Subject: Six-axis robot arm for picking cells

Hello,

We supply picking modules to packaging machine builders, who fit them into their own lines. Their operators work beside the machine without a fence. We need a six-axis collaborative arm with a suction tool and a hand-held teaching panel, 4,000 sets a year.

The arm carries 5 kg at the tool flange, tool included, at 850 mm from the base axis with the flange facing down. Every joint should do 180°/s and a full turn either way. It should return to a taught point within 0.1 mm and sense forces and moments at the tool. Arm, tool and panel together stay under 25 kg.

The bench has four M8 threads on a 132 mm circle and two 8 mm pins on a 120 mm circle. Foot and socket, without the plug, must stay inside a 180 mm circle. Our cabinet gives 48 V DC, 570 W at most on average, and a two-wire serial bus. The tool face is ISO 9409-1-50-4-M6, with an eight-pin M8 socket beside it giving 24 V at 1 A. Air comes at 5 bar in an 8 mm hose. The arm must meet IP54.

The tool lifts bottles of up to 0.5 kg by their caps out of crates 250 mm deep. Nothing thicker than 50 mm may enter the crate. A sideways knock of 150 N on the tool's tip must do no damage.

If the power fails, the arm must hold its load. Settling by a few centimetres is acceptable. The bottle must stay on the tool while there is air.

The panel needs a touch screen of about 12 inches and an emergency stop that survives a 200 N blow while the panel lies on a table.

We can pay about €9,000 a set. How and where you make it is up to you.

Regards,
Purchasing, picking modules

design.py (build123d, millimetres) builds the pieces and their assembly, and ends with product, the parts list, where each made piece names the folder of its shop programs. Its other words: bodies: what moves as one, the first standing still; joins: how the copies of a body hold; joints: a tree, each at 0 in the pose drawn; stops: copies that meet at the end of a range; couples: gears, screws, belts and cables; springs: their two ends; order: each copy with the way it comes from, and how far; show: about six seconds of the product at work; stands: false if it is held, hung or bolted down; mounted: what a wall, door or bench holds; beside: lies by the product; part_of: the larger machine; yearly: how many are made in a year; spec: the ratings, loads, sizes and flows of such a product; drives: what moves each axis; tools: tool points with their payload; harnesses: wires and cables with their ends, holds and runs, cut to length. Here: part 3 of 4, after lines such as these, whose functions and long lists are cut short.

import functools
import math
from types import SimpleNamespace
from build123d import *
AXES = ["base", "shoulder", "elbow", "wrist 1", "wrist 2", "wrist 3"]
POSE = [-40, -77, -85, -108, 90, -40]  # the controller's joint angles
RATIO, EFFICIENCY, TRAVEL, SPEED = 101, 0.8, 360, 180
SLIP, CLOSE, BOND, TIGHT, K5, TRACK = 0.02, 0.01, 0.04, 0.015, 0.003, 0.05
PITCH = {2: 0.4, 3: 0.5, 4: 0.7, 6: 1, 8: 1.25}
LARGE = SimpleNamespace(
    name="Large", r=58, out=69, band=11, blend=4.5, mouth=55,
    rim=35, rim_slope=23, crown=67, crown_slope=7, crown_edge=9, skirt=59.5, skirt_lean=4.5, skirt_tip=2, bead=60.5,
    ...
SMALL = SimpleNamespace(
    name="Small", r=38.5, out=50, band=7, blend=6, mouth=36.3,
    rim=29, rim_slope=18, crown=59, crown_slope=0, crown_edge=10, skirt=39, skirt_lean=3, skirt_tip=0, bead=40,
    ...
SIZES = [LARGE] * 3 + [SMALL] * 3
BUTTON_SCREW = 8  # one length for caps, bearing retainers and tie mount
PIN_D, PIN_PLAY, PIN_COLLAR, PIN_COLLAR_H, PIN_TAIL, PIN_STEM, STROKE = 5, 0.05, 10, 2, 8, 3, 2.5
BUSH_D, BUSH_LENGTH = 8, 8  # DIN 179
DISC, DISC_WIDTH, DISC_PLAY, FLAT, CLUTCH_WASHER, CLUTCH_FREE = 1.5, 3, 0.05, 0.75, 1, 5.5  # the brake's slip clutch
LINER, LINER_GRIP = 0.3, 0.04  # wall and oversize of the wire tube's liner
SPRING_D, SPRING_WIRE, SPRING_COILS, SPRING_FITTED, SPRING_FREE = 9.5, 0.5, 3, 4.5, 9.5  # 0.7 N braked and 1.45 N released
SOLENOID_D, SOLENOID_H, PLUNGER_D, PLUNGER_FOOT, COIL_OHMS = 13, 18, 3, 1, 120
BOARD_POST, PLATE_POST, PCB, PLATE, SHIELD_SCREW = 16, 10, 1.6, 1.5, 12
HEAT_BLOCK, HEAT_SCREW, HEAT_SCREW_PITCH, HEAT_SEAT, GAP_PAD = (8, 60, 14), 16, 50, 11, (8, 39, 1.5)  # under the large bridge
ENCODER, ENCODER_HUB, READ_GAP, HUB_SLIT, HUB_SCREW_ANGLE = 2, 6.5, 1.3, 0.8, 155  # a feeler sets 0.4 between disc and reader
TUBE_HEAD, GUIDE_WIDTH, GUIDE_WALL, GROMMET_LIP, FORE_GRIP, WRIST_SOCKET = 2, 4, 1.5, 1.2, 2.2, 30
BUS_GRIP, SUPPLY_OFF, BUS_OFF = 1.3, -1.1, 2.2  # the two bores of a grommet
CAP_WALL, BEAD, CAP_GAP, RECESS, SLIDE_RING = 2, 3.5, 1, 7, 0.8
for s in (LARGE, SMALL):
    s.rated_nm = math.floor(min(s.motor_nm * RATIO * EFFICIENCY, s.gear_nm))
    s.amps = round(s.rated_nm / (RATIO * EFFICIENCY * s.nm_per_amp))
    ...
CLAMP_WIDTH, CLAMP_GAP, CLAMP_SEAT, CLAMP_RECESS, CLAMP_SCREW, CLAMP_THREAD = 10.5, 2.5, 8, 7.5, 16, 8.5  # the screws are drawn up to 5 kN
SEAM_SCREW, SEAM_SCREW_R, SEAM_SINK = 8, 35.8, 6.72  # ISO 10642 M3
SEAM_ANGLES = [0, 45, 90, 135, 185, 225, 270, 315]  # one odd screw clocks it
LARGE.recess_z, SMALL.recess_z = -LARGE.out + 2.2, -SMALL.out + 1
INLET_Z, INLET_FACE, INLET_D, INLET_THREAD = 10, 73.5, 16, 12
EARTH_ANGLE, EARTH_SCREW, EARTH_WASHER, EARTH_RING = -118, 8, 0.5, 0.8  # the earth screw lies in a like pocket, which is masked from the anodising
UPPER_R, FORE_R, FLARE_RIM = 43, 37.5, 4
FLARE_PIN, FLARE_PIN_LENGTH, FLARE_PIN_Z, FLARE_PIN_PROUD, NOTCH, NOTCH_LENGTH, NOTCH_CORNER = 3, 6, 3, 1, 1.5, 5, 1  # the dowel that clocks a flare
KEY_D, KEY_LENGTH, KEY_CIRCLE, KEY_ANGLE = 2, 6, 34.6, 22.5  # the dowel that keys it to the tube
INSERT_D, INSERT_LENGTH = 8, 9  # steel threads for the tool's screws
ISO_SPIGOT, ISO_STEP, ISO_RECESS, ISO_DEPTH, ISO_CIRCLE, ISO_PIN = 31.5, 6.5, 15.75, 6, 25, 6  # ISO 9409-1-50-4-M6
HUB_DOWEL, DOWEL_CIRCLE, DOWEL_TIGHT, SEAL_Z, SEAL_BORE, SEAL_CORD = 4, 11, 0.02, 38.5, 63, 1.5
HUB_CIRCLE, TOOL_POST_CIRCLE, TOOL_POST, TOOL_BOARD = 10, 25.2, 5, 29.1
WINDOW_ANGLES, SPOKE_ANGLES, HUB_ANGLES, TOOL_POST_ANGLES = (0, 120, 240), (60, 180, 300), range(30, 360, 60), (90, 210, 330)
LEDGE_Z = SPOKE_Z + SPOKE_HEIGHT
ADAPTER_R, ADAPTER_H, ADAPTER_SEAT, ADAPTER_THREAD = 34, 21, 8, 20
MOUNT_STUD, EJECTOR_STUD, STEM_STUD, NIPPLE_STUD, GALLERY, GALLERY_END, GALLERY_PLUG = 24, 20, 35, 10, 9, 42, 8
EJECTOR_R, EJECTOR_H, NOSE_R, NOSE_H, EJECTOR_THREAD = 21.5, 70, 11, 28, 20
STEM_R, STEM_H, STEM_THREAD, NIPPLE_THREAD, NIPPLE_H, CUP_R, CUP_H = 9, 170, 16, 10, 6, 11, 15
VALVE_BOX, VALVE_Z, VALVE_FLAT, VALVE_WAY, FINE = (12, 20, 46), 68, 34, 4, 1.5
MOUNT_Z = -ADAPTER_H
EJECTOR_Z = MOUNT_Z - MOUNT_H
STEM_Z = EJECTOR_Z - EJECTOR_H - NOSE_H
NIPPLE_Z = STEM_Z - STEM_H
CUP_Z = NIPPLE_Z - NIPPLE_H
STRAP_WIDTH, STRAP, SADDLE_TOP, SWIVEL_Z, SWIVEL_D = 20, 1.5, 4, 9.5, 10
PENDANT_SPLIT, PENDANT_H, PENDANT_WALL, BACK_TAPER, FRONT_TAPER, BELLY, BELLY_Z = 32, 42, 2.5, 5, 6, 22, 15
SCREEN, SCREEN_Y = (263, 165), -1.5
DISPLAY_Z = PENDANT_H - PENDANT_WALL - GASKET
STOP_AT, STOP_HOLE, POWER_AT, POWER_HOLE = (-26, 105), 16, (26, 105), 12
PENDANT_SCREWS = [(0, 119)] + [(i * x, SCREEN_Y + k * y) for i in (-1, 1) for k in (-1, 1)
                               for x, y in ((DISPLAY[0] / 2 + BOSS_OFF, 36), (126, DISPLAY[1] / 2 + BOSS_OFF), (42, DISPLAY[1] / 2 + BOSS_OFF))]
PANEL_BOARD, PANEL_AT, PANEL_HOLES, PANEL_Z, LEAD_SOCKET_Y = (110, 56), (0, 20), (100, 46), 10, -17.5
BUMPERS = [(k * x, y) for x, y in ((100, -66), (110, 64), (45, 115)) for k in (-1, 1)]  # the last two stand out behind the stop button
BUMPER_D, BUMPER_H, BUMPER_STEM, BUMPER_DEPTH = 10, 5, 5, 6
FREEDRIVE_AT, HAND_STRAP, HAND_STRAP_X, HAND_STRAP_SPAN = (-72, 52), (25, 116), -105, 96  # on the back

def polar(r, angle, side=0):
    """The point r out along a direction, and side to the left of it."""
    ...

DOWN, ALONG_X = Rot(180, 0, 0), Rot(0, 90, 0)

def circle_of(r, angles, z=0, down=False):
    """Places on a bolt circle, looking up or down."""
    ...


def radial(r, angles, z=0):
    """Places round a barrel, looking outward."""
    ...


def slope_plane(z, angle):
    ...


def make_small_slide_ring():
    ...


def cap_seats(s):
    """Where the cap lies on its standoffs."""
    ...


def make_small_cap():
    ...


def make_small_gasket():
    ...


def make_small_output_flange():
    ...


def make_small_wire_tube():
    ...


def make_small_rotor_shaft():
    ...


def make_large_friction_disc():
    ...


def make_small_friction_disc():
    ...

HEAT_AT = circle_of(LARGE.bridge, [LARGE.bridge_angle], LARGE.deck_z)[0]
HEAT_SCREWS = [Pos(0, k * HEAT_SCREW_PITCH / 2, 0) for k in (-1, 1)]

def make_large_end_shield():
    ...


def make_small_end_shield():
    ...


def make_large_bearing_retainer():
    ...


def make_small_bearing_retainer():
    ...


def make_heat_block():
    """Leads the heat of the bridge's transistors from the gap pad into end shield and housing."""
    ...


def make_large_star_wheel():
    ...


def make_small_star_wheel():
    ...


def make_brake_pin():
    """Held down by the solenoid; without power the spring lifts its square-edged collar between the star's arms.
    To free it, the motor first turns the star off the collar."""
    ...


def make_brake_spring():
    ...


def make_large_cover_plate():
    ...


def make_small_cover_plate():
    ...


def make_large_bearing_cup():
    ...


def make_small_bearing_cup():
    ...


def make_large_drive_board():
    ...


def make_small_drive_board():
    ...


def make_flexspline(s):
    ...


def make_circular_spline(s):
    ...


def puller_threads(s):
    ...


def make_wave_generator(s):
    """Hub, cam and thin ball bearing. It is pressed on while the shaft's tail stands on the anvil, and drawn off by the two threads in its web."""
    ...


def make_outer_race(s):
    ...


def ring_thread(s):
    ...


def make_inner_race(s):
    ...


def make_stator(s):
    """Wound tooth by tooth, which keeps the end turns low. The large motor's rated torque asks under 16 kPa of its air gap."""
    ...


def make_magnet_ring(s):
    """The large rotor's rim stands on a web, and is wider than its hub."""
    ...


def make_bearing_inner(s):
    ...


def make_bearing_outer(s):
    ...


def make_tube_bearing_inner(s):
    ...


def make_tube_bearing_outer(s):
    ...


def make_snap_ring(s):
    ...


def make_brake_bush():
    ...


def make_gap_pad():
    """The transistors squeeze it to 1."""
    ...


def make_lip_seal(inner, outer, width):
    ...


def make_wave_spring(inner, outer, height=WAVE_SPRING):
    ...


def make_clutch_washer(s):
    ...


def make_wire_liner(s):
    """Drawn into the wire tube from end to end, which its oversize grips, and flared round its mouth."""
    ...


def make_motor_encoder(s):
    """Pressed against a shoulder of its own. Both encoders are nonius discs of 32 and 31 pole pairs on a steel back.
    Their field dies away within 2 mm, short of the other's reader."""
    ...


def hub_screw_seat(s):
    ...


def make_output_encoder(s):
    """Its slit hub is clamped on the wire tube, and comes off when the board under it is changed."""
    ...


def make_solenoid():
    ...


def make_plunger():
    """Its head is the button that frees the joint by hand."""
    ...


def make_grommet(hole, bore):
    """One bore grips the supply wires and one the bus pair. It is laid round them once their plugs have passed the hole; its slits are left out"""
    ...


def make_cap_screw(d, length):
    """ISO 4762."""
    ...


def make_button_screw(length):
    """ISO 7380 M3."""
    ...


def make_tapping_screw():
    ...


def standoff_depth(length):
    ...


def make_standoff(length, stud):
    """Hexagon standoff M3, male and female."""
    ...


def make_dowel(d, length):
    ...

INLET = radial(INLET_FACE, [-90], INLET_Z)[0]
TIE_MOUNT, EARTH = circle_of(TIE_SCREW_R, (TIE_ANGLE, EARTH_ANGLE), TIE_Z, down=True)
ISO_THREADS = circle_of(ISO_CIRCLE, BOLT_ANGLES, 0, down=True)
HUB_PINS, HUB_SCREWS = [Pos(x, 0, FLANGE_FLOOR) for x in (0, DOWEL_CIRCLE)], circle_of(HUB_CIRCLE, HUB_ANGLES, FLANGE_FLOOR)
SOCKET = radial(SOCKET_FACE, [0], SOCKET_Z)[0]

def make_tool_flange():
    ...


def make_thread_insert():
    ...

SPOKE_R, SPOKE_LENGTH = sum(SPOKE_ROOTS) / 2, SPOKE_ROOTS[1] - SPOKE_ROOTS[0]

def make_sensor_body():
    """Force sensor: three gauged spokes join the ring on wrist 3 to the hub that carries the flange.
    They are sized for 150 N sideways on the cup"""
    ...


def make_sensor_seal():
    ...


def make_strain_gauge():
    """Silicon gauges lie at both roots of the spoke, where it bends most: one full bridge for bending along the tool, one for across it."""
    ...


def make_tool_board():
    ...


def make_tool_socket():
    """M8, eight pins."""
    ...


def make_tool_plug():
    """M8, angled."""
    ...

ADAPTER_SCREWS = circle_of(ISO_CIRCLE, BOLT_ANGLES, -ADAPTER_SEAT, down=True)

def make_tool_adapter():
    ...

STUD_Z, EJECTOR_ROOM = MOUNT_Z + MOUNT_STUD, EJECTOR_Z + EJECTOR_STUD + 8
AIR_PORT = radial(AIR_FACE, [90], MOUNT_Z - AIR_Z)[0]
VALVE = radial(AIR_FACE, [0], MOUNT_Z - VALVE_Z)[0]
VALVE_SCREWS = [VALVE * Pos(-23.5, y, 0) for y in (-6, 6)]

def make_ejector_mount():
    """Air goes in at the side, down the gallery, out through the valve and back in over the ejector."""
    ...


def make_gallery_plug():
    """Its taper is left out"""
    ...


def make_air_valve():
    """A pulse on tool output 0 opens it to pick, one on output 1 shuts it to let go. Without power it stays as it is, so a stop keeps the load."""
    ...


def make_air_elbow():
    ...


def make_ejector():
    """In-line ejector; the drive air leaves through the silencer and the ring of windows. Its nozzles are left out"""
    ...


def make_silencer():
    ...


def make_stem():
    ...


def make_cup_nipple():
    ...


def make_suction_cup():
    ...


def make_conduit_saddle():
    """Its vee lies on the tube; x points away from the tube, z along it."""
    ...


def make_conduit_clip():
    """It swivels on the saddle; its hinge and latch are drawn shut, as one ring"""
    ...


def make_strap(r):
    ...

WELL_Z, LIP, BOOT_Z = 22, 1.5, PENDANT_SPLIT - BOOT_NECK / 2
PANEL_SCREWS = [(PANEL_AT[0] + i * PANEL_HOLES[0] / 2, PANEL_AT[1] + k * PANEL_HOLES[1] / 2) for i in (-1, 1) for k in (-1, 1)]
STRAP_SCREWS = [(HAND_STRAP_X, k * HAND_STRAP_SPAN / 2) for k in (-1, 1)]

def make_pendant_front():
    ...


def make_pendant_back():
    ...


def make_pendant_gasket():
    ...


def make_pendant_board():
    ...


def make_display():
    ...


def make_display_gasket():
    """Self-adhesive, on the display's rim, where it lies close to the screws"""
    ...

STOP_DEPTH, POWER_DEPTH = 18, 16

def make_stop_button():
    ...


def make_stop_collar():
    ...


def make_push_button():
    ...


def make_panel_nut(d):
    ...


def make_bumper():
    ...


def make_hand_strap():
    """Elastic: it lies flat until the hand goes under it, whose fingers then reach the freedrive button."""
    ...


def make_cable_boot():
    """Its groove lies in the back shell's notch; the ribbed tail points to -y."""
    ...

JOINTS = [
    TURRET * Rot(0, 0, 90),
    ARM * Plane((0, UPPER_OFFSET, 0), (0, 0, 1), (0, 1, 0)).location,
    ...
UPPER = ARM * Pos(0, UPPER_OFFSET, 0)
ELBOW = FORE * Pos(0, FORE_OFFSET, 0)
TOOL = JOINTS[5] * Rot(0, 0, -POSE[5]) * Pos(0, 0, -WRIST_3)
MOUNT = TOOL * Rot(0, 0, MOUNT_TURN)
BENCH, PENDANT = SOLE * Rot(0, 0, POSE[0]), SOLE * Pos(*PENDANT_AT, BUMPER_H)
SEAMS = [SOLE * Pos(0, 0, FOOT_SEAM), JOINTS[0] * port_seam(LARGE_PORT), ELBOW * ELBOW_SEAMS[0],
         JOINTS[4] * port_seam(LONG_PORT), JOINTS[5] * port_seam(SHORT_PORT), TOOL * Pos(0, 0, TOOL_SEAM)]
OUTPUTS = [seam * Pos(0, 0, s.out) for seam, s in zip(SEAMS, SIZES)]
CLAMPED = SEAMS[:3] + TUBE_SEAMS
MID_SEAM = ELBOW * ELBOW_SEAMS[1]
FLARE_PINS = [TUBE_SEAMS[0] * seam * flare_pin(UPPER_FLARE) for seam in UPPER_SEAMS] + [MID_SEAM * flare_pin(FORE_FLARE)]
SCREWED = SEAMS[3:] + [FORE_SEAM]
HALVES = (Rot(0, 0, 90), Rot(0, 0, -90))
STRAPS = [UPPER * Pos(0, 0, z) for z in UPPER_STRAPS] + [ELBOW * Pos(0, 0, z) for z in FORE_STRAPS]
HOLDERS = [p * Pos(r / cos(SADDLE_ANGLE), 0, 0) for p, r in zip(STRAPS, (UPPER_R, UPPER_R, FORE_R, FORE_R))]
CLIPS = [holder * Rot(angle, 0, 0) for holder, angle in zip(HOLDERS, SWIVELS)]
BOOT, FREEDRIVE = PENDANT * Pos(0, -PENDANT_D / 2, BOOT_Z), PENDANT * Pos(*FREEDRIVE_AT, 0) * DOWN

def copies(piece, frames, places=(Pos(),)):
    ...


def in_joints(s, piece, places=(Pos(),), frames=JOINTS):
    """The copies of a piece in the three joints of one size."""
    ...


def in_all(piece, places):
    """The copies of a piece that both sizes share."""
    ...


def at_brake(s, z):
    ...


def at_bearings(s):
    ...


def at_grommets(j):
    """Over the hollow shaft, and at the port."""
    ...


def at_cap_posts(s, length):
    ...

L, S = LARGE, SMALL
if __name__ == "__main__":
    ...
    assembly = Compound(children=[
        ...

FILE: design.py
        *in_joints(L, make_wave_spring(L.bearing_r - 2.2, L.bearing_r - 0.2), [Pos(0, 0, L.washer_z)]),  # Large preload wave washer
        *in_joints(L, make_large_end_shield()),  # Large end shield
        *in_joints(L, make_large_bearing_retainer(), [Pos(0, 0, L.deck_z)]),  # Large bearing retainer
        *in_joints(L, make_snap_ring(L), [Pos(0, 0, z) for z in L.snap_zs]),  # Large snap ring
        *in_joints(L, make_large_star_wheel(), [Rot(0, 0, L.brake_angle) * Pos(0, 0, L.star_z)]),  # Large star wheel
        *in_joints(L, make_large_friction_disc(), [Pos(0, 0, z) for z in L.disc_zs]),  # Large friction disc
        *in_joints(L, make_clutch_washer(L), [Pos(0, 0, L.clutch_z)]),  # Large clutch washer
        *in_joints(L, make_wave_spring(L.shaft + 0.1, L.bearing_r - 2.8, L.disc_zs[0] - L.clutch_z), [Pos(0, 0, L.clutch_z)]),  # Large clutch wave spring
        *in_joints(L, make_motor_encoder(L), [Pos(0, 0, L.motor_ring_z)]),  # Large motor encoder ring
        *in_joints(L, make_large_drive_board(), [Pos(0, 0, L.board_z)]),  # Large drive board
        *in_joints(L, make_large_cover_plate(), [Pos(0, 0, L.plate_z)]),  # Large cover plate
        *in_joints(L, make_large_bearing_cup()),  # Large bearing cup
        *in_joints(L, make_tube_bearing_inner(L), [Pos(0, 0, L.guide_z)]),  # Large tube bearing inner ring
        *in_joints(L, make_tube_bearing_outer(L), [Pos(0, 0, L.guide_z)]),  # Large tube bearing outer ring
        *in_joints(S, make_small_slide_ring(), [Pos(0, 0, S.face_z - SLIDE_RING)]),  # Small slide ring
        *in_joints(S, make_small_cap()),  # Small cap
        *in_joints(S, make_small_gasket(), [slope_plane(S.rim, S.rim_slope).location]),  # Small gasket
        *in_joints(S, make_small_output_flange(), frames=OUTPUTS),  # Small output flange
        *in_joints(S, make_small_wire_tube(), frames=OUTPUTS),  # Small wire tube
        *in_joints(S, make_wire_liner(S), frames=OUTPUTS),  # Small wire liner
        *in_joints(S, make_circular_spline(S), frames=OUTPUTS),  # Small circular spline
        *in_joints(S, make_inner_race(S), frames=OUTPUTS),  # Small roller bearing inner ring
        *in_joints(S, make_cap_screw(S.screw, S.ring_screw), circle_of(S.ring_circle, S.screw_angles, S.ring_seat_z, True), OUTPUTS),  # Small flange screw
        *in_joints(S, make_lip_seal(S.step - TRACK, S.nose_seal_r, S.seal_w), [Pos(0, 0, S.nose_z)]),  # Small nose seal
        *in_joints(S, make_output_encoder(S), [Pos(0, 0, S.output_ring_z)]),  # Small output encoder ring
        *in_joints(S, make_outer_race(S)),  # Small roller bearing outer ring
        *in_joints(S, make_flexspline(S)),  # Small flexspline
        *in_joints(S, make_wave_generator(S)),  # Small wave generator
        *in_joints(S, make_cap_screw(S.screw, S.gear_screw), circle_of(S.gear_circle, S.screw_angles, S.race_z, True)),  # Small gear screw
        *in_joints(S, make_lip_seal(S.shaft - TRACK, S.seal_r, S.seal_w), [Pos(0, 0, S.web_z) * DOWN]),  # Small motor seal
        *in_joints(S, make_stator(S)),  # Small stator
        *in_joints(S, make_magnet_ring(S)),  # Small rotor
        *in_joints(S, make_small_rotor_shaft()),  # Small rotor shaft
        *in_joints(S, make_bearing_inner(S), at_bearings(S)),  # Small bearing inner ring
        *in_joints(S, make_bearing_outer(S), at_bearings(S)),  # Small bearing outer ring
        *in_joints(S, make_wave_spring(S.bearing_r - 2.2, S.bearing_r - 0.2), [Pos(0, 0, S.washer_z)]),  # Small preload wave washer
        *in_joints(S, make_small_end_shield()),  # Small end shield
        *in_joints(S, make_small_bearing_retainer(), [Pos(0, 0, S.deck_z)]),  # Small bearing retainer
        *in_joints(S, make_snap_ring(S), [Pos(0, 0, z) for z in S.snap_zs]),  # Small snap ring
        *in_joints(S, make_small_star_wheel(), [Rot(0, 0, S.brake_angle) * Pos(0, 0, S.star_z)]),  # Small star wheel
        *in_joints(S, make_small_friction_disc(), [Pos(0, 0, z) for z in S.disc_zs]),  # Small friction disc
        *in_joints(S, make_clutch_washer(S), [Pos(0, 0, S.clutch_z)]),  # Small clutch washer
        *in_joints(S, make_wave_spring(S.shaft + 0.1, S.bearing_r - 2.8, S.disc_zs[0] - S.clutch_z), [Pos(0, 0, S.clutch_z)]),  # Small clutch wave spring
        *in_joints(S, make_motor_encoder(S), [Pos(0, 0, S.motor_ring_z)]),  # Small motor encoder ring
        *in_joints(S, make_small_drive_board(), [Pos(0, 0, S.board_z)]),  # Small drive board
        *in_joints(S, make_small_cover_plate(), [Pos(0, 0, S.plate_z)]),  # Small cover plate
        *in_joints(S, make_small_bearing_cup()),  # Small bearing cup
        *in_joints(S, make_tube_bearing_inner(S), [Pos(0, 0, S.guide_z)]),  # Small tube bearing inner ring
        *in_joints(S, make_tube_bearing_outer(S), [Pos(0, 0, S.guide_z)]),  # Small tube bearing outer ring
        *copies(make_grommet(L.plug_way, L.grip), [*at_grommets(0), *at_grommets(1), at_grommets(2)[1]]),  # Large grommet
        at_grommets(2)[0] * make_grommet(L.plug_way, FORE_GRIP),  # Elbow grommet-1
        *copies(make_grommet(S.plug_way, S.grip), [*at_grommets(3), *at_grommets(4), *at_grommets(5)]),  # Small grommet
        *in_joints(L, make_heat_block(), [HEAT_AT]),  # Heat block
        *in_joints(L, make_cap_screw(3, HEAT_SCREW), [HEAT_AT * p * Pos(0, 0, HEAT_SEAT) for p in HEAT_SCREWS]),  # Heat block screw
        *in_joints(L, make_gap_pad(), [HEAT_AT * Pos(0, 0, HEAT_BLOCK[2])]),  # Thermal pad
        *in_all(make_button_screw(BUTTON_SCREW), lambda s: circle_of(s.retainer_circle, s.retainer_angles, s.deck_z + PLATE)),  # Retainer screw
        *in_all(make_brake_bush(), lambda s: at_brake(s, s.sleeve_z)),  # Brake bush
        *in_all(make_cap_screw(3, SHIELD_SCREW), lambda s: circle_of(s.post_circle, s.shield_angles, s.deck_z)),  # Shield screw
        *in_all(make_cap_screw(2, 6), lambda s: [Pos(0, 0, s.output_ring_z) * hub_screw_seat(s)]),  # Encoder screw
        *in_all(make_brake_pin(), lambda s: at_brake(s, s.deck_z)),  # Brake pin
        *in_all(make_brake_spring(), lambda s: at_brake(s, s.deck_z)),  # Brake spring
        *in_all(make_solenoid(), lambda s: at_brake(s, s.board_z + PCB)),  # Solenoid
        *in_all(make_plunger(), lambda s: at_brake(s, s.board_z + PCB)),  # Solenoid plunger
        *in_all(make_standoff(BOARD_POST, SHIELD_SCREW), lambda s: circle_of(s.post_circle, s.post_angles, s.deck_z)),  # Board standoff
        *in_all(make_standoff(PLATE_POST, 6), lambda s: circle_of(s.post_circle, s.post_angles, s.board_z + PCB)),  # Plate standoff
        *in_all(make_standoff(16, 6), lambda s: at_cap_posts(s, 16)),  # Long cap standoff
        *in_all(make_standoff(8, 6), lambda s: at_cap_posts(s, 8)),  # Short cap standoff
        *in_all(make_button_screw(BUTTON_SCREW), lambda s: [seat * Pos(0, 0, CAP_WALL) for seat in cap_seats(s)]),  # Cap screw
        TOOL * make_sensor_body(),  # Sensor body-1
        TOOL * make_tool_flange(),  # Tool flange-1
        *copies(make_cap_screw(4, 16), [TOOL], circle_of(HUB_CIRCLE, HUB_ANGLES, LEDGE_Z)),  # Hub screw
        *copies(make_dowel(HUB_DOWEL, 10), [TOOL * Pos(0, 0, -5)], HUB_PINS),  # Hub dowel
        *copies(make_thread_insert(), [TOOL * Pos(0, 0, 0.3)], ISO_THREADS),  # Thread insert
        TOOL * Pos(0, 0, SEAL_Z) * make_sensor_seal(),  # Sensor O-ring-1
        *copies(make_strain_gauge(), [TOOL], circle_of(SPOKE_R, SPOKE_ANGLES, LEDGE_Z)),  # Strain gauge
        *copies(make_standoff(TOOL_POST, 6), [TOOL], circle_of(TOOL_POST_CIRCLE, TOOL_POST_ANGLES, LEDGE_Z)),  # Tool standoff
        TOOL * Pos(0, 0, LEDGE_Z + TOOL_POST) * make_tool_board(),  # Tool board-1
        *copies(make_button_screw(5), [TOOL], circle_of(TOOL_POST_CIRCLE, TOOL_POST_ANGLES, LEDGE_Z + TOOL_POST + PCB)),  # Tool board screw
        TOOL * SOCKET * make_tool_socket(),  # Tool socket-1
        TOOL * SOCKET * make_tool_plug(),  # Tool plug-1
        TOOL * make_tool_adapter(),  # Tool adapter-1
        TOOL * Pos(ISO_CIRCLE, 0, -7) * make_dowel(ISO_PIN, 12),  # Tool dowel-1
        *copies(make_cap_screw(6, 16), [TOOL], ADAPTER_SCREWS),  # Adapter screw
        MOUNT * make_ejector_mount(),  # Ejector mount-1
        MOUNT * AIR_PORT * make_air_elbow(),  # Air fitting-1
        MOUNT * Pos(0, 0, STUD_Z) * make_gallery_plug(),  # Gallery plug-1
        MOUNT * VALVE * make_air_valve(),  # Air valve-1
        *copies(make_cap_screw(3, 20), [MOUNT], [p * Pos(0, 0, VALVE_BOX[0]) for p in VALVE_SCREWS]),  # Valve screw
        TOOL * Pos(0, 0, EJECTOR_Z) * make_ejector(),  # Ejector-1
        TOOL * Pos(0, 0, EJECTOR_Z) * make_silencer(),  # Silencer-1
        TOOL * Pos(0, 0, STEM_Z) * make_stem(),  # Stem-1
        TOOL * Pos(0, 0, NIPPLE_Z) * make_cup_nipple(),  # Cup nipple-1
        TOOL * Pos(0, 0, CUP_Z) * make_suction_cup(),  # Suction cup-1
        *copies(make_conduit_saddle(), HOLDERS),  # Conduit saddle
        *copies(make_conduit_clip(), CLIPS),  # Conduit clip
        *copies(make_strap(UPPER_R), STRAPS[:2]),  # Upper strap
        *copies(make_strap(FORE_R), STRAPS[2:]),  # Forearm strap
        PENDANT * make_pendant_back(),  # Pendant back-1
        PENDANT * make_pendant_front(),  # Pendant front-1
        PENDANT * Pos(0, SCREEN_Y, DISPLAY_Z) * make_display(),  # Display-1
        PENDANT * Pos(0, SCREEN_Y, DISPLAY_Z) * make_display_gasket(),  # Display gasket-1
        PENDANT * Pos(0, 0, PENDANT_SPLIT + LIP) * make_pendant_gasket(),  # Pendant gasket-1
        PENDANT * Pos(*PANEL_AT, PANEL_Z) * make_pendant_board(),  # Pendant board-1
        PENDANT * Pos(*STOP_AT, PENDANT_H) * make_stop_button(),  # Stop button-1
        PENDANT * Pos(*STOP_AT, PENDANT_H) * make_stop_collar(),  # Stop collar-1
        PENDANT * Pos(*STOP_AT, PENDANT_H - PENDANT_WALL) * make_panel_nut(STOP_HOLE),  # Stop nut-1
        PENDANT * Pos(*POWER_AT, PENDANT_H) * make_push_button(),  # Power button-1
        PENDANT * Pos(*POWER_AT, PENDANT_H - PENDANT_WALL) * make_panel_nut(POWER_HOLE),  # Power nut-1
        FREEDRIVE * make_push_button(),  # Freedrive button-1
        FREEDRIVE * Pos(0, 0, -PENDANT_WALL) * make_panel_nut(POWER_HOLE),  # Power nut-2
        *copies(make_bumper(), [PENDANT], [Pos(x, y, 0) for x, y in BUMPERS]),  # Rubber foot
        PENDANT * Pos(HAND_STRAP_X, 0, 0) * make_hand_strap(),  # Hand strap-1
        BOOT * make_cable_boot(),  # Cable boot-1
        *copies(make_tapping_screw(), [PENDANT], [Pos(x, y, PANEL_Z + PCB) for x, y in PANEL_SCREWS] + [Pos(x, y, WELL_Z) * DOWN for x, y in PENDANT_SCREWS]),  # Pendant screw
        *copies(make_tapping_screw(), [PENDANT], [Pos(x, y, -STRAP) * DOWN for x, y in STRAP_SCREWS]),  # Pendant screw
    ])


# ================================================================ product
def point(frame, *at):
    return [round(v, 3) for v in (frame * Pos(*at)).position]


def way(frame, *along):
    """A direction of a frame; its z if none is given."""
    return [round(v, 6) for v in (frame * Pos(*(along or (0, 0, 1)))).position - frame.position]


def names(piece, count, batch=0):
    return [f"{piece}-{batch * count + k + 1}" for k in range(count)]


def of(j, piece):
    """Joint j's copy of a piece that comes in two sizes."""
    return f"{SIZES[j].name} {piece}-{j % 3 + 1}"


def at_posts(j, piece):
    """Joint j's copies of a piece that stands once at each of its posts."""
    return names(piece, sum(len(s.post_angles) for s in SIZES[:j + 1]))[-len(SIZES[j].post_angles):]


def thread(male, d, pitch, place, z0, z1):
    return {"male": male, "d": d, "pitch": pitch, "from": point(place, 0, 0, z0), "to": point(place, 0, 0, z1)}


def bought(name, material, finish, grams, *threads):
    return {"bought": name, "material": material, "finish": finish, "grams": grams, **({"threads": list(threads)} if threads else {})}


def bought_standoff(length, stud):
    return bought(f"hexagon standoff M3 x {length}, stud {stud}", "brass", "nickel", round(0.15 * length + 0.3, 1),
                  thread(True, 3, 0.5, Pos(), 0, -stud), thread(False, 3, 0.5, Pos(), length, length - standoff_depth(length)))


GREY, BLUE, BRIGHT, BLACK = "#7d7e7f paint", "#a3c6dc plastic", "aluminium", "#1c1c1e plastic"
BAR, DIE_CAST = "aluminium 6061-T6", "aluminium A380"
MADE = {
    "Foot": (BAR, BRIGHT), "Large housing": (DIE_CAST, GREY), "Small housing": (DIE_CAST, GREY), "Long housing": (DIE_CAST, GREY),
    "Upper tube": (BAR, BRIGHT), "Elbow": ("aluminium A356", GREY), "Forearm tube": (BAR, BRIGHT), "Forearm end": (BAR, BRIGHT),
    "Upper flare": (BAR, BRIGHT), "Forearm flare": (BAR, BRIGHT),
    "Large clamp": ("aluminium 7075-T6", BRIGHT), "Elbow clamp": ("aluminium 7075-T6", BRIGHT), "Elbow band": ("rubber NBR", "black rubber"),
    "Brake pin": ("case-hardening steel 16MnCr5", "steel"), "Brake spring": ("spring steel", "steel"), "Heat block": (BAR, BRIGHT),
    "Sensor body": ("aluminium 7075-T6", BRIGHT), "Tool flange": (BAR, BRIGHT), "Tool board": ("FR4", "green"),
    "Tool adapter": (BAR, "#1c1c1e paint"), "Ejector mount": (BAR, "#1c1c1e paint"), "Stem": (BAR, BRIGHT),
    "Pendant front": ("PP", "#a5c0cc plastic"), "Pendant back": ("PP", "#6d6f70 plastic"), "Pendant board": ("FR4", "green"),
    "Display gasket": ("foam", "black rubber"), "Pendant gasket": ("foam", "black rubber")}
SOLENOID = f"tubular push solenoid {SOLENOID_D} x {SOLENOID_H}, {COIL_OHMS} ohm, class F, 2 N at 2.5 mm on a 0.27 A pulse, holds 2 N on 0.1 A, board mounting"
EJECTOR = "in-line vacuum ejector with anodised aluminium body and silencer, 5 bar, 85 kPa, both ports with sealing rings"
HOLDER = "swivel clip for size 23 conduit on a strap saddle"
BOUGHT = {
    "Inlet socket": bought("hybrid panel socket M12 x 1.5 with metal shell, 2 x 16 A, 2 x 2 A and leading earth contact, 63 V, with leads", "brass", "black", 18,
                           thread(True, INLET_THREAD, FINE, Pos(), 0, -10)),
    "Earth screw": {"bought": f"ISO4762 M4x{EARTH_SCREW}", "finish": "zinc steel"}, "Earth washer": bought("serrated lock washer DIN 6798 A 4.3", "spring steel", "zinc steel", 0.1),
    "Foot bolt": {"bought": "ISO4762 M8x25", "hosted": True, "finish": "zinc steel"}, "Clamp screw": {"bought": f"ISO4762 M4x{CLAMP_SCREW} 12.9"}, "Seam screw": {"bought": f"ISO10642 M3x{SEAM_SCREW}"},
    "Shield screw": {"bought": f"ISO4762 M3x{SHIELD_SCREW}"}, "Cap screw": {"bought": f"ISO7380 M3x{BUTTON_SCREW} with sealing ring", "finish": "stainless steel"}, "Hub screw": {"bought": "ISO4762 M4x16"},
    "Tool board screw": {"bought": "ISO7380 M3x5"}, "Adapter screw": {"bought": "ISO4762 M6x16"}, "Valve screw": {"bought": "ISO4762 M3x20"},
    "Tool dowel": {"bought": "ISO2338 6x12"}, "Hub dowel": {"bought": f"ISO2338 {HUB_DOWEL}x10"}, "Encoder screw": {"bought": "ISO4762 M2x6"},
    "Pendant screw": {"bought": "TAPPING 2.9x9.5"}, "Sensor O-ring": {"bought": f"ORING {SEAL_BORE}x{SEAL_CORD}", "material": "rubber NBR"},
    "Retainer screw": {"bought": f"ISO7380 M3x{BUTTON_SCREW}"}, "Heat block screw": {"bought": f"ISO4762 M3x{HEAT_SCREW}"},
    "Forearm dowel": {"bought": f"ISO2338 {KEY_D}x{KEY_LENGTH}"}, "Flare dowel": {"bought": f"ISO2338 {FLARE_PIN}x{FLARE_PIN_LENGTH}"}, "Tie mount screw": {"bought": f"ISO7380 M3x{BUTTON_SCREW}"},
    "Tie mount": bought("screw-on cable tie mount for M3", "plastic", BLACK, 0.5),
    "Brake bush": bought(f"hardened drill bush DIN 179 A {PIN_D} x {BUSH_LENGTH}", "steel", "steel", 1.9),
    "Thermal pad": bought("soft thermal gap pad 1.5 thick, 3 W/mK, insulating, self-adhesive", "silicone", "#c9a3b4 rubber", 1.3),
    "Thread insert": bought(f"thin-walled thread insert M6 in M{INSERT_D} x 1, {INSERT_LENGTH} long", "stainless steel", "stainless steel", 1.7,
                            thread(True, INSERT_D, 1, Pos(), 0, -INSERT_LENGTH), thread(False, 6, 1, Pos(), 0, -INSERT_LENGTH)),
    "Solenoid": bought(SOLENOID, "steel", "zinc steel", 14), "Solenoid plunger": bought(SOLENOID, "steel", "steel", 2),
    "Board standoff": bought_standoff(BOARD_POST, SHIELD_SCREW), "Plate standoff": bought_standoff(PLATE_POST, 6), "Tool standoff": bought_standoff(TOOL_POST, 6),
    "Long cap standoff": bought_standoff(16, 6), "Short cap standoff": bought_standoff(8, 6),
    "Strain gauge": bought("strain gauge carrier with two full bridges of matched silicon gauges, 1 kohm, gauge factor 130", "plastic", "#c8872c plastic", 0.05),
    "Tool socket": bought("M8 panel connector, 8 pins, 30 V 1.5 A, with leads", "brass", "nickel", 4, thread(True, 8, 0.5, Pos(), 0, -1.9), thread(True, 8, 1, Pos(), 2, 9)),
    "Tool plug": bought("M8 angled cable plug, 8 pins", "plastic", "#77787a plastic", 6, thread(False, 8, 1, Pos(), 3, 9)),
    "Air fitting": bought("push-in swivel elbow M10 x 1 for 8 mm hose, with sealing ring", "plastic", BLACK, 12, thread(True, NIPPLE_THREAD, 1, Pos(), 0, -7)),
    "Air valve": bought("flange-mounted bistable 2/2 valve with two solenoids and seal, 2 mm orifice, 8 bar, 24 V 2.5 W", "plastic", BLACK, 40),
    "Gallery plug": bought("screw plug DIN 906 M10 x 1, coated with sealant", "brass", "nickel", 3.5, thread(True, NIPPLE_THREAD, 1, Pos(), 0, -GALLERY_PLUG)),
    "Silencer": bought(EJECTOR, "plastic", "#e8e8e4 plastic", 8),
    "Ejector": bought(EJECTOR, "aluminium", "#12407a paint", 230,
                      thread(True, EJECTOR_THREAD, FINE, Pos(), 0, EJECTOR_STUD), thread(False, STEM_THREAD, FINE, Pos(0, 0, -EJECTOR_H - NOSE_H), 0, STEM_STUD + 3)),
    "Cup nipple": bought("suction cup nipple M10 x 1, with sealing ring", "aluminium", BRIGHT, 5, thread(True, NIPPLE_THREAD, 1, Pos(), 0, NIPPLE_STUD)),
    "Suction cup": bought("bellows suction cup 22", "silicone", "#3f8a55 rubber", 2),
    "Conduit saddle": bought(HOLDER, "plastic", BLACK, 11), "Conduit clip": bought(HOLDER, "plastic", BLACK, 17),
    "Upper strap": bought("hook-and-loop strap 20 x 400", "fabric", "black fabric", 7),
    "Forearm strap": bought("hook-and-loop strap 20 x 350", "fabric", "black fabric", 6),
    "Display": bought("12.1 inch touch display module 1280 x 800, 12 V 8 W, serial video on 50 ohm coax", "glass", "#39465a plastic", 620),
    "Stop button": bought("emergency stop button 16 mm, two break contacts, 24 V 1 A", "plastic", "#d23b36 plastic", 18, thread(True, STOP_HOLE, 1, Pos(), 0, -STOP_DEPTH)),
    "Stop collar": bought("yellow collar for 16 mm emergency stop", "plastic", "#f0b818 plastic", 2),
    "Stop nut": bought("panel nut M16 x 1", "brass", "nickel", 3, thread(False, STOP_HOLE, 1, Pos(), 0, -3)),
    "Power button": bought("lit push button 12 mm, 24 V 1 A", "plastic", "#d4f2ee plastic", 6, thread(True, POWER_HOLE, 0.75, Pos(), 0, -POWER_DEPTH)),
    "Freedrive button": bought("sealed momentary push button 12 mm, 24 V 1 A", "plastic", BLACK, 6, thread(True, POWER_HOLE, 0.75, Pos(), 0, -POWER_DEPTH)),
    "Rubber foot": bought(f"push-in rubber bumper {BUMPER_D} x {BUMPER_H}", "rubber", "black rubber", 0.6),
    "Hand strap": bought("elastic hand strap 25 wide, with eyelets", "fabric", "black fabric", 4),
    "Power nut": bought("panel nut M12 x 0.75", "brass", "nickel", 2, thread(False, POWER_HOLE, 0.75, Pos(), 0, -3)),
    "Cable boot": bought("ribbed strain relief boot, moulded on the 7 mm lead", "rubber", "black rubber", 9)}
GRAMS = {
    "Large": {"flexspline": 100, "circular spline": 200, "wave generator": 120, "roller bearing outer ring": 410, "roller bearing inner ring": 380, "stator": 460, "rotor": 200},
    "Small": {"flexspline": 35, "circular spline": 60, "wave generator": 28, "roller bearing outer ring": 145, "roller bearing inner ring": 105, "stator": 105, "rotor": 24}}
for s in (LARGE, SMALL):
    n, grams = s.name, GRAMS[s.name]
    MADE |= {f"{n} {piece}": how for piece, how in {
        "band": ("rubber NBR", "black rubber"), "slide ring": ("PTFE", "#d8d8d8 plastic"), "cap": ("PC-ABS", BLUE), "gasket": ("foam", "black rubber"),
        "output flange": ("aluminium 7075-T6", BRIGHT), "wire tube": (BAR, BRIGHT), "rotor shaft": ("alloy steel 42CrMo4", "steel"), "end shield": (BAR, BRIGHT),
        "star wheel": ("spring steel", "steel"), "friction disc": ("sintered bronze", "bronze"), "drive board": ("FR4", "green"), "cover plate": ("aluminium 5052-H32", BRIGHT),
        "bearing retainer": ("galvanised steel DX51D", "zinc steel"), "bearing cup": (BAR, BRIGHT)}.items()}
    gear = f"strain wave reducer, high-torque hat type, size {s.gear}, {RATIO}:1, {s.gear_nm} Nm mean, with sealed crossed roller bearing"
    motor = f"frameless servo motor {2 * s.stator:g} x {s.stack}, 48 V, {s.motor_nm} Nm, {s.nm_per_amp} Nm/A"
    BOUGHT |= {f"{n} {piece}": bought(gear, "steel", "steel", grams[piece]) for piece in list(grams)[:5]}
    BOUGHT[f"{n} roller bearing inner ring"]["threads"] = [
        thread(False, s.screw, PITCH[s.screw], p, 0, ring_thread(s)) for p in circle_of(s.ring_circle, s.screw_angles, s.race_z)]
    BOUGHT[f"{n} wave generator"]["threads"] = [thread(False, 3, PITCH[3], p, 0, s.race_z - s.cam_z - 2) for p in puller_threads(s)]
    guide = f"thin ball bearing {s.guide}-ZZ, {2 * s.tube:g} x {2 * s.guide_r:g} x {GUIDE_WIDTH}"
    BOUGHT |= {f"{n} tube bearing {side} ring": bought(guide, "steel", "steel", 2 if s is LARGE else 1.5) for side in ("inner", "outer")}
    BOUGHT |= {
        f"{n} stator": bought(motor, "steel", "copper", grams["stator"]), f"{n} rotor": bought(motor, "steel", "blackened steel", grams["rotor"]),
        f"{n} bearing inner ring": {"bought": f"BEARING {s.bearing}"}, f"{n} bearing outer ring": {"bought": f"BEARING {s.bearing}"},
        f"{n} gear screw": {"bought": f"ISO4762 M{s.screw}x{s.gear_screw}"}, f"{n} flange screw": {"bought": f"ISO4762 M{s.screw}x{s.ring_screw}"},
        f"{n} nose seal": bought(f"shaft lip seal {2 * s.step:g} x {2 * s.nose_seal_r:g} x {s.seal_w}", "rubber NBR", "black rubber", s.seal_w - 2),
        f"{n} motor seal": bought(f"shaft lip seal {2 * s.shaft:g} x {2 * s.seal_r:g} x {s.seal_w}", "rubber NBR", "black rubber", s.seal_w - 2),
        f"{n} preload wave washer": bought(f"wave spring washer for a {2 * s.bearing_r:g} bore, 2.5 free height, {s.preload} N fitted", "spring steel", "blackened steel", 0.6),
        f"{n} snap ring": bought(f"snap ring SW {2 * s.shaft:g} for shafts", "spring steel", "blackened steel", 1.2 if s is LARGE else 0.8) | {"flexible": True},
        f"{n} clutch washer": bought(f"hardened support washer {2 * s.shaft:g} x {2 * s.bearing_r - 5:g} x {CLUTCH_WASHER}", "spring steel", "steel", 2.4 if s is LARGE else 0.9),
        f"{n} clutch wave spring": bought(f"nested wave spring for a {2 * s.shaft:g} shaft, {CLUTCH_FREE} free height, {s.clutch_n} N fitted", "spring steel", "blackened steel", 3 if s is LARGE else 0.7),
        f"{n} wire liner": bought(f"thin-walled PTFE sleeving {2 * (s.tube - s.tube_wall):g} x {LINER}, one end flared", "PTFE", "#f0f0ec plastic", 3.4 if s is LARGE else 2),
        f"{n} motor encoder ring": bought(f"multipole nonius encoder disc {2 * s.encoder:g} on a steel back, bore {2 * s.tail:g}", "steel", "blackened steel", 15 if s is LARGE else 7),
        f"{n} output encoder ring": bought(f"multipole nonius encoder disc {2 * s.encoder:g} on a steel clamp hub, bore {2 * s.tube:g}", "steel", "blackened steel", 31 if s is LARGE else 18,
                                           thread(False, 2, PITCH[2], hub_screw_seat(s), -3 - HUB_SLIT / 2, -8))}
for n, hole, bore in (("Large", LARGE.plug_way, LARGE.grip), ("Elbow", LARGE.plug_way, FORE_GRIP), ("Small", SMALL.plug_way, SMALL.grip)):
    BOUGHT[f"{n} grommet"] = bought(f"slit rubber strain relief grommet for a {hole:g} hole, bores {bore:g} and {BUS_GRIP:g}", "rubber", "black rubber", round(hole / 20, 1))
pieces = {name: {"folder": name.lower().replace(" ", "_"), "material": material, "finish": finish} for name, (material, finish) in MADE.items()} | BOUGHT
pieces["Tool adapter"]["threads"] = [thread(False, ADAPTER_THREAD, FINE, Pos(), MOUNT_Z, 4)]
pieces["Ejector mount"]["threads"] = [thread(True, ADAPTER_THREAD, FINE, Pos(), MOUNT_Z + 3, STUD_Z)]

LINKS = ["foot", "shoulder link", "upper arm", "forearm", "wrist 1 link", "wrist 2 link", "tool end"]
HOUSINGS = names("Large housing", 3) + ["Small housing-1", "Long housing-1", "Small housing-2"]
SHELL_SCREWS = names("Pendant screw", len(PANEL_SCREWS + PENDANT_SCREWS + STRAP_SCREWS))
PENDANT_PIECES = ["Pendant back-1", "Pendant front-1", "Display-1", "Display gasket-1", "Pendant gasket-1", "Pendant board-1", "Stop button-1", "Stop collar-1", "Stop nut-1",
                  "Power button-1", "Freedrive button-1", *names("Power nut", 2), "Cable boot-1", "Hand strap-1", *names("Rubber foot", 6), *SHELL_SCREWS]
GROMMETS = [names("Large grommet", 2, j) for j in (0, 1)] + [["Elbow grommet-1", "Large grommet-5"]] + [names("Small grommet", 2, j) for j in range(3)]

def clamped(k):
    return [*names("Large clamp", 2, k), *names("Clamp screw", 2, k), f"Large band-{k + 1}"]


def screwed(k):
    return [*names("Seam screw", 8, k), f"Small band-{k + 1}"]


bodies = {
    "foot": ["Foot-1", "Inlet socket-1", "Tie mount-1", "Tie mount screw-1", "Earth washer-1", "Earth screw-1", *names("Foot bolt", 4), *clamped(0), *PENDANT_PIECES],
    "shoulder link": clamped(1),
    "upper arm": ["Upper tube-1", *names("Upper flare", 2), *names("Flare dowel", 2), *clamped(3), *clamped(4),
                  *names("Conduit saddle", 2), *names("Conduit clip", 2), *names("Upper strap", 2)],
    "forearm": ["Elbow-1", "Forearm tube-1", "Forearm flare-1", "Flare dowel-3", "Forearm end-1", "Forearm dowel-1",
                *clamped(2), *names("Elbow clamp", 2), *names("Clamp screw", 2, 5), "Elbow band-1", *screwed(3),
                *names("Conduit saddle", 2, 1), *names("Conduit clip", 2, 1), *names("Forearm strap", 2)],
    "wrist 1 link": screwed(0),
    "wrist 2 link": screwed(1),
    "tool end": ["Tool flange-1", "Sensor body-1", *screwed(2), *names("Hub screw", 6), *names("Hub dowel", 2), *names("Thread insert", 4), "Sensor O-ring-1",
                 *names("Strain gauge", 3), *names("Tool standoff", 3), "Tool board-1", "Gallery plug-1",
                 *names("Tool board screw", 3), "Tool socket-1", "Tool plug-1", "Tool adapter-1", "Tool dowel-1", *names("Adapter screw", 4), "Ejector mount-1",
                 "Air fitting-1", "Air valve-1", *names("Valve screw", 2), "Ejector-1", "Silencer-1", "Stem-1", "Cup nipple-1", "Suction cup-1"]}
# Threads in metal, but for those that earth something, are locked with adhesive, which is not listed
joins = [["Forearm end-1", "Forearm tube-1", "glue"], ["Tool dowel-1", "Tool adapter-1", "press"], ["Suction cup-1", "Cup nipple-1", "snap"],
         ["Display-1", "Display gasket-1", "glue"], ["Forearm dowel-1", "Forearm end-1", "press"], *[[dowel, "Tool flange-1", "press"] for dowel in names("Hub dowel", 2)],
         *[[gauge, "Sensor body-1", "glue"] for gauge in names("Strain gauge", 3)], *[[foot, "Pendant back-1", "press"] for foot in names("Rubber foot", 6)]]
FLARES = names("Upper flare", 2) + ["Forearm flare-1"]
for end, dowel, tube in zip(FLARES, names("Flare dowel", 3), ("Upper tube-1", "Upper tube-1", "Forearm tube-1")):
    joins += [[end, tube, "glue"], [dowel, end, "press"]]
CLAMP_PAIRS = [("Foot-1", of(0, "output flange")), (HOUSINGS[0], of(1, "output flange")), ("Elbow-1", of(2, "output flange")),
               *zip((HOUSINGS[1], HOUSINGS[2], "Elbow-1"), FLARES)]
CLAMP_HALVES = [names("Large clamp", 2, k) for k in range(5)] + [names("Elbow clamp", 2)]
joins += [[half, flange, "clamp"] for pair, halves in zip(CLAMP_PAIRS, CLAMP_HALVES) for half in halves for flange in pair]
STRAP_NAMES = names("Upper strap", 2) + names("Forearm strap", 2)
for k, strap in enumerate(STRAP_NAMES):
    joins += [[strap, "Upper tube-1" if k < 2 else "Forearm tube-1", "tie"], [strap, f"Conduit saddle-{k + 1}", "tie"]]  # hook and loop


def put(what, frame=None, along=(0, 0, 1), travel=120):
    step = {"put": [what] if isinstance(what, str) else list(what)}
    return step if frame is None else step | {"from": way(frame, *along), "travel": travel}


BACK = (0, 0, -1)
joints, inner_joints, couples, drives, brake_drives, stops, springs, modules = [], [], [], [], [], [], [], []
for j, (axis, s, frame, case) in enumerate(zip(AXES, SIZES, JOINTS, HOUSINGS)):
    own = functools.partial(of, j)
    sense = 1 if j < 2 else -1  # base and shoulder ride on their own outputs
    case_link, output_link = (LINKS[j + 1], LINKS[j])[::sense]
    turn = way(frame, 0, 0, 1 if j < 3 else -1)
    inner, outer = (names(f"{s.name} bearing {ring_name} ring", 2, j % 3) for ring_name in ("inner", "outer"))
    gear_screws, flange_screws = (names(f"{s.name} {kind} screw", s.screws, j % 3) for kind in ("gear", "flange"))
    cap_posts = [*names("Long cap standoff", 2, j), *names("Short cap standoff", 2, j)] if s is LARGE else names("Short cap standoff", 3, j - 1)
    pin, bush, spring, solenoid, plunger, hub_screw = (f"{piece}-{j + 1}" for piece in ("Brake pin", "Brake bush", "Brake spring", "Solenoid", "Solenoid plunger", "Encoder screw"))
    retainer_screws, tube_bearing = names("Retainer screw", 3, j), [own("tube bearing inner ring"), own("tube bearing outer ring")]
    snap_rings, discs = (names(f"{s.name} {piece}", 2, j % 3) for piece in ("snap ring", "friction disc"))
    clutch = [own("clutch washer"), own("clutch wave spring"), discs[0], own("star wheel"), discs[1], snap_rings[1]]
    cooling = [names("Heat block", 1, j), names("Heat block screw", 2, j), names("Thermal pad", 1, j)] if s is LARGE else []
    bodies[case_link] = [case] + bodies[case_link] + [
        *map(own, ("cap", "gasket", "roller bearing outer ring", "flexspline", "motor seal", "stator", "preload wave washer", "end shield", "bearing retainer", "drive board", "cover plate", "bearing cup")),
        *outer, tube_bearing[1], *gear_screws, *retainer_screws, *names("Shield screw", 2, j), *at_posts(j, "Board standoff"), *at_posts(j, "Plate standoff"), *cap_posts,
        *at_posts(j, "Cap screw"), bush, spring, solenoid, *GROMMETS[j], *sum(cooling, [])]
    bodies[output_link] += [*map(own, ("output flange", "wire tube", "wire liner", "circular spline", "roller bearing inner ring", "nose seal", "output encoder ring")), tube_bearing[0], *flange_screws, hub_screw]
    bodies[case_link if s is LARGE else output_link].append(own("slide ring"))
    bodies[f"{axis} rotor"] = [*map(own, ("rotor shaft", "rotor", "wave generator", "motor encoder ring")), *inner, snap_rings[0], *clutch]
    bodies[f"{axis} brake pin"] = [pin, plunger]
    joins += [[own("stator"), case, "glue"], [own("motor seal"), case, "press"], [own("nose seal"), own("output flange"), "press"],
              [own("wire tube"), own("output flange"), "press"], [own("output encoder ring"), own("wire tube"), "clamp"], [bush, own("end shield"), "press"],
              [own("rotor"), own("rotor shaft"), "glue"], [solenoid, own("drive board"), "solder"], *[[snap_ring, own("rotor shaft"), "snap"] for snap_ring in snap_rings],
              [own("bearing cup"), own("cover plate"), "glue"], [tube_bearing[1], own("bearing cup"), "glue"],
              *[[grommet, own(seat), "snap"] for grommet, seat in zip(GROMMETS[j], ("bearing cup", "drive board"))],
              [own("wire liner"), own("wire tube"), "press"],
              *[[seated, own("rotor shaft"), "press"] for seated in (*inner, own("wave generator"), own("motor encoder ring"))]]
    if cooling:
        joins.append([*cooling[2], *cooling[0], "glue"])
    brake = frame * at_brake(s, s.deck_z)[0]
    joints.append({"name": axis, "type": "hinge", "on": LINKS[j], "moves": LINKS[j + 1], "at": point(frame, 0, 0, (s.race_z + s.web_z) / 2), "axis": turn,
                   "range": [-TRAVEL - POSE[j], TRAVEL - POSE[j]]})
    inner_joints += [
        {"name": f"{axis} rotor", "type": "hinge", "on": case_link, "moves": f"{axis} rotor", "at": point(frame, 0, 0, s.front_z + 2), "axis": turn},
        {"name": f"{axis} brake", "type": "slide", "on": case_link, "moves": f"{axis} brake pin", "at": point(brake), "axis": way(frame), "range": [0, STROKE]}]
    couples.append({"follows": f"{axis} rotor", "drive": axis, "ratio": -sense * RATIO, "between": [own("wave generator"), own("flexspline" if j < 2 else "circular spline")], "unit": True})
    # rated: the lesser of what the motor gives through the gear and of what the gear bears; peak: the controller's limit
    drives.append({"joint": axis, "by": [own("stator"), own("rotor")], "rated": s.rated_nm, "peak": s.peak_nm, "speed": SPEED, "brake": True})
    brake_drives.append({"joint": f"{axis} brake", "by": [solenoid, plunger], "rated": 2, "peak": 2.5, "speed": 100})
    stops += [{"joint": f"{axis} brake", "at": end, "between": [plunger, solenoid]} for end in (0, STROKE)]
    springs.append({"copy": spring, "from": [case_link, point(brake)], "to": [f"{axis} brake pin", point(brake, 0, 0, SPRING_FITTED)]})
    modules.append({"group": f"{axis} joint", "steps": [
        put(case), put(own("motor seal"), frame), put(own("stator"), frame),
        {"group": f"{axis} shaft", "steps": [
            put(own("rotor shaft")), put(own("rotor"), frame), put([inner[0], outer[0]], frame, BACK),
            {"group": f"{axis} shield", "steps": [put(own("end shield")), *[put(piece, frame) for piece in (bush, [inner[1], outer[1]], own("bearing retainer"), retainer_screws)]]},
            put(f"@{axis} shield", frame), put(snap_rings[0], frame)]},  # pressed on by the bearing's inner ring
        put(own("preload wave washer"), frame), put(f"@{axis} shaft", frame, travel=150), put(names("Shield screw", 2, j), frame),
        put(map(own, list(GRAMS[s.name])[:5]), frame, BACK), put(gear_screws, frame, BACK),
        {"group": f"{axis} output", "steps": [put(own("output flange")), *[put(own(piece), frame, BACK, 140) for piece in ("wire tube", "wire liner")], put(own("nose seal"), frame)]},
        put(f"@{axis} output", frame, BACK), put(flange_screws, frame, BACK),
        *[put(piece, frame) for piece in (spring, pin, *clutch, own("motor encoder ring"), at_posts(j, "Board standoff"), *cooling)],
        {"group": f"{axis} board", "steps": [put(own("drive board")), put([solenoid, plunger], frame)]},
        put(f"@{axis} board", frame), put(own("output encoder ring"), frame), put(hub_screw, frame * hub_screw_seat(s), travel=10), put(at_posts(j, "Plate standoff"), frame),
        {"group": f"{axis} plate", "steps": [put(own("cover plate")), put(own("bearing cup"), frame), put(tube_bearing, frame, BACK)]},
        put(f"@{axis} plate", frame), put(cap_posts, frame)]})


def close_clamp(k):
    seam, screws = (CLAMPED + [MID_SEAM])[k], names("Clamp screw", 2, k)
    return [put(piece, seam * half, (1, 0, 0), 80) for both in (CLAMP_HALVES[k], screws) for piece, half in zip(both, HALVES)]


def close_screws(k):
    return [put(screw, SCREWED[k] * place, travel=12) for screw, place in zip(names("Seam screw", 8, k), radial(SEAM_SCREW_R, SEAM_ANGLES))]


def bond_flare(k, frame, along):
    group = f"dowelled flare {k + 1}"
    return [{"group": group, "steps": [put(FLARES[k]), put(f"Flare dowel-{k + 1}", FLARE_PINS[k], travel=20)]}, put(f"@{group}", frame, along)]


order = [
    put("Foot-1"), put("Inlet socket-1", INLET, travel=30), put("Tie mount-1", TIE_MOUNT, travel=12), put("Tie mount screw-1", TIE_MOUNT, travel=12),
    put("Earth washer-1", EARTH, travel=12), put("Earth screw-1", EARTH, travel=12),
    put(names("Foot bolt", 4), Pos()), modules[0], put("@base joint", SEAMS[0]), *close_clamp(0),
    modules[1], put("@shoulder joint", SEAMS[1]), *close_clamp(1),
    {"group": "upper tube", "steps": [put("Upper tube-1"), *bond_flare(0, UPPER, BACK), *bond_flare(1, UPPER, (0, 0, 1))]},
    put("@upper tube", UPPER), *close_clamp(3),
    modules[2], put("@elbow joint", UPPER), *close_clamp(4),
    put("Elbow-1", SEAMS[2], BACK), *close_clamp(2),
    {"group": "forearm tube", "steps": [put("Forearm end-1"), put("Forearm dowel-1", ELBOW, travel=20), put("Forearm tube-1", ELBOW, BACK), *bond_flare(2, ELBOW, BACK)]},
    put("@forearm tube", ELBOW), *close_clamp(5),
    modules[3], put("@wrist 1 joint", ELBOW), *close_screws(3),
    modules[4], put("@wrist 2 joint", SEAMS[3], BACK), *close_screws(0),
    modules[5], put("@wrist 3 joint", SEAMS[4], BACK), *close_screws(1),
    {"group": "tool flange", "steps": [
        put("Sensor body-1"), put(names("Strain gauge", 3), TOOL), put("Sensor O-ring-1") | {"in_place": "opened"},
        {"group": "dowelled flange", "steps": [put("Tool flange-1"), put(names("Hub dowel", 2), TOOL), put(names("Thread insert", 4), TOOL, BACK)]},
        put("@dowelled flange", TOOL, BACK), put(names("Hub screw", 6), TOOL),
        put("Tool socket-1", TOOL * SOCKET), put(names("Tool standoff", 3), TOOL), put("Tool board-1", TOOL), put(names("Tool board screw", 3), TOOL),
        put(of(5, "slide ring"), TOOL)]},
    put("@tool flange", TOOL, BACK), *close_screws(2),
    *[put(GROMMETS[j], JOINTS[j], travel=10) for j in range(6)],
    *[put(piece, JOINTS[j], travel=70) for j in range(6) for piece in (of(j, "gasket"), of(j, "cap"), at_posts(j, "Cap screw"))],
    *[put(piece) | {"in_place": "opened"} for piece in (*names("Large band", 5), "Elbow band-1", *names("Small band", 4))],  # slipped on earlier, stretched home now
    {"group": "adapter", "steps": [put("Tool adapter-1"), put("Tool dowel-1", TOOL)]}, put("@adapter", TOOL, BACK), put(names("Adapter screw", 4), TOOL, BACK),
    {"group": "mount", "steps": [put("Ejector mount-1"), put("Gallery plug-1", TOOL, travel=20)]}, put("@mount", TOOL, BACK), put("Air fitting-1", MOUNT * AIR_PORT, travel=30),
    *[put(piece, TOOL, BACK, 50) for piece in (["Ejector-1", "Silencer-1"], "Stem-1", "Cup nipple-1", "Suction cup-1")],
    put("Air valve-1", MOUNT * VALVE, travel=30), put(names("Valve screw", 2), MOUNT * VALVE, travel=30), put("Tool plug-1", TOOL * SOCKET, travel=20),
    *[step for k, strap in enumerate(STRAP_NAMES) for step in (put([f"Conduit {part}-{k + 1}" for part in ("saddle", "clip")], HOLDERS[k], (1, 0, 0), 40), put(strap) | {"in_place": "wound"})],
    {"group": "pendant", "steps": [
        put("Pendant back-1"), put("Pendant board-1", PENDANT), put(names("Pendant screw", 4), PENDANT), put("Cable boot-1", PENDANT),
        put("Freedrive button-1", PENDANT, BACK), put("Power nut-2", PENDANT),
        {"group": "pendant front", "steps": [
            put("Pendant front-1"), put(["Display gasket-1", "Pendant gasket-1"], PENDANT, BACK), put("Display-1", PENDANT, BACK),
            put("Stop collar-1", PENDANT), put(["Stop button-1", "Power button-1"], PENDANT),
            put(["Stop nut-1", "Power nut-1"], PENDANT, BACK)]},
        put("@pendant front", PENDANT), put(["Hand strap-1", *names("Rubber foot", 6)], PENDANT, BACK), put(SHELL_SCREWS[4:], PENDANT, BACK)]},
    put("@pendant", PENDANT)]
for j in range(3):  # the slide rings go on before the seams are closed
    modules[j]["steps"].append(put(of(j, "slide ring"), JOINTS[j], BACK))
for j in (3, 4):
    modules[j + 1]["steps"].append(put(of(j, "slide ring"), SEAMS[j]))


# ---------------------------------------------------------------- wiring
# 48 V, 12 A: from the control box to the inlet, then in three AWG22 a pole from board to board as far as the elbow. Mains and the 12 A fuse are in the box.
#   A 5 A fuse on the elbow's board guards the single AWG22 in the forearm, and 3.5 A on each wrist's board the AWG25 behind it.
#   When the stop button opens, the drives slow the arm and drop their brakes; then the box cuts the 48 V (stop category 1).
# Earth: the box ties its 0 V to earth, so a wire that touches the arm blows a fuse. The inlet's earth contact goes to a screw in the foot,
#   and by one or two green-yellow wires in each link to a plated hole of every board, and so through its standoff to that housing.
# 12 V, 0.6 A on each drive board: gate driver. It and the brake solenoid's 48 V hang on switches of the monitor,
#   a second processor with its own encoder and bus driver: either it or the controller can take the torque off and drop the brake.
#   5 V: encoder readers. 3.3 V: both processors, current amplifiers and bus.
# Motors: three leads to the bridge on their own board, 12 A rated and 14 at the peak on the large joints, 2 and 4 A on the small.
# Solenoids and encoder readers sit on the boards. The RS-485 bus is a twisted pair with plugs of its own, and ends in 120 ohm on the tool board.
# 24 V, 1 A on the tool board: tool socket and air valve. 3.3 V: strain gauges and their converters.
# 12 V, 1 A: from the box to the pendant on 0.5 mm2 (0.3 V lost in 4.5 m). Its lead also holds a coax for the video, which goes straight
#   to the display, a twisted pair for the bus, and the cores of the power button and both stop channels.
def points(frame, *path):
    return [point(frame, *at) for at in path]


def lead(copy, frame, at, out, by="lead", **more):
    return {"on": copy, "by": by, "at": point(frame, *at), "out": way(frame, *out), **more}


def pin_ring(frame, r, z, count):
    return {str(k + 1): point(frame, *polar(r, 360 * k / count), z) for k in range(count)}


def socket(board, number, **more):
    return {"board": board, "ref": f"J{number}", **more}


def station(end, hold, tail, trunk, rail="+48V"):
    """One end of a link: its plug, the hold that keeps pull and twist from it, the tail between them, and the way on into the arm."""
    return SimpleNamespace(end=end, hold=hold, tail=tail, trunk=trunk, rail=rail)


def joint_stations(j, side):
    """Of the supply, and of the bus."""
    s, frame, port, fused = SIZES[j], JOINTS[j], side == "port", (j, side) == (2, "shaft")
    grommet, place = GROMMETS[j][port], at_grommets(j)[port]
    for number, off, (length, *arch) in zip((5 if fused else 1 + port, 3 + port), (SUPPLY_OFF, BUS_OFF), TAILS["Elbow" if fused else s.name, side]):
        hold = {"by": grommet, "at": point(place, off, 0, PCB / 2), "along": way(frame), "after": grommet}
        inward = [(s.port_grommet + 2, off, s.deck_z + 5), (s.r + 2, off, s.sleeve_z + 2)] if port else [(0, -off, s.recess_z - TUBE_HEAD)]
        yield station(socket(of(j, "drive board"), number, keyed=f"marked {side}"), hold, [length, *points(frame, *arch)], points(frame, *inward),
                      "+48V_FUSED" if j > 1 and not port else "+48V")


def link(name, after, starts, ends, lengths, size, amps, between=(), abreast=1, **tied):
    """Two harnesses side by side: the supply, in loose wires so thin that the stretch along the joint's axis bears a full turn each way,
    and the bus pair, twisted from plug to plug."""
    (a, bus_a), (b, bus_b) = starts, ends
    rail = a.rail if a.rail == b.rail else f"{a.rail}>{b.rail}"
    plus, minus = ([(net, f"{size} {colour}", round(amps / abreast, 1))] * abreast for net, colour in ((rail, "red"), ("GND", "black")))
    earth, pair = [("EARTH", f"{size} green-yellow")], [("BUS_A", "AWG28 white", 0.05), ("BUS_B", "AWG28 blue", 0.05)]
    supply = plus + minus + earth if abreast == 1 else plus + earth + minus + earth
    return [{"name": f"{name} {kind}", "after": after, "ends": {"a": start.end, "b": end.end}, "holds": {"a hold": start.hold, "b hold": end.hold},
             "runs": [{"via": ["a hold", *start.tail, "a"], **cover}, {"via": ["a hold", length, *start.trunk, *between, *end.trunk[::-1], "b hold"], **tied, **cover},
                      {"via": ["b hold", *end.tail, "b"], **cover}],
             "wires": [[net, f"a.{k}", f"b.{k}", f"{wire} PTFE flex", *load] for k, (net, wire, *load) in enumerate(cores, 1)]}
            for (kind, start, end, cores, cover), length in zip((("link", a, b, supply, {}), ("bus", bus_a, bus_b, pair, {"cover": "twisted"})), lengths)]


def straight(name, after, start, end, length, path, nets, size, colours, amps):
    """Pin for pin from one end to the other."""
    return {"name": name, "after": after, "ends": {"a": start, "b": end}, "runs": [["a", length, *path, "b"]],
            "wires": [[net, f"a.{k}", f"b.{k}", f"{size} {colour}", amps] for k, (net, colour) in enumerate(zip(nets, colours), 1)]}


def motor_leads(j):
    s, frame = SIZES[j], JOINTS[j]
    turned_to, (length, *arch) = frame * Rot(0, 0, s.lead_angle), TAILS[s.name, "motor"][0]
    start = lead(of(j, "stator"), turned_to, (s.way + 3, 0, s.stack_z + s.stack + s.end_turns), (0, 0, 1), row=way(turned_to, 0, 1, 0))
    path = [point(turned_to, s.board - s.lead_notch / 2, 0, s.board_z), *points(frame, *arch)]
    return straight(f"Motor, {AXES[j]}", of(j, "stator"), start, socket(of(j, "drive board"), 6 if s is LARGE else 5, after=f"@{AXES[j]} plate"), length, path, "UVW",
                    "AWG16 silicone" if s is LARGE else "AWG24 silicone", ("yellow", "green", "blue"), s.amps)


TAILS = {  # free length and way under the cap: to the supply's plug, then to the bus plug
    ("Large", "shaft"): [(58, (18, -5, 61)), (66, (17, -14, 58))], ("Elbow", "shaft"): [(50, (14, 1, 60)), (66, (17, -14, 58))],
    ("Large", "port"): [(46, (47, 0, 54), (41, 6, 61)), (46, (46, 12, 53))], ("Large", "motor"): [(110, (-42, -3, 48), (-22, -16, 57), (-7, -25, 59))],
    ("Small", "shaft"): [(40, (11, -4, 54)), (48, (8, -11, 54), (20, -18, 49))], ("Small", "port"): [(38, (27, 4, 52)), (38, (30, 6, 45), (26, 17, 46))],
    ("Small", "motor"): [(68, (-2, -29, 46), (-8, -21, 53))]}
# The slack that spreads each joint's twist
FOOT_LOOP = [(35, -16, 20), (28, 16, 38), (0, 24, 54), (-9, 6, 72)]
PORT_LOOP = [(62, -17, 2), (63, -17, -15), (65, 0, -23), (62, 17, -13), (55, 16, 0), (56, 5, 2)]
LONG_LOOP = [(48, -16, 4), (52, -16, -16), (54, 6, -22), (56, 20, -4), (62, 8, 4)]
TOOL_LOOP = [(0, -4, 42), (-4, -13, 41), (-13, -13, 40), (-18, -4, 38)]
COLOURS = ("white", "brown", "green", "yellow", "grey", "pink", "blue", "red", "black", "violet", "orange", "turquoise")
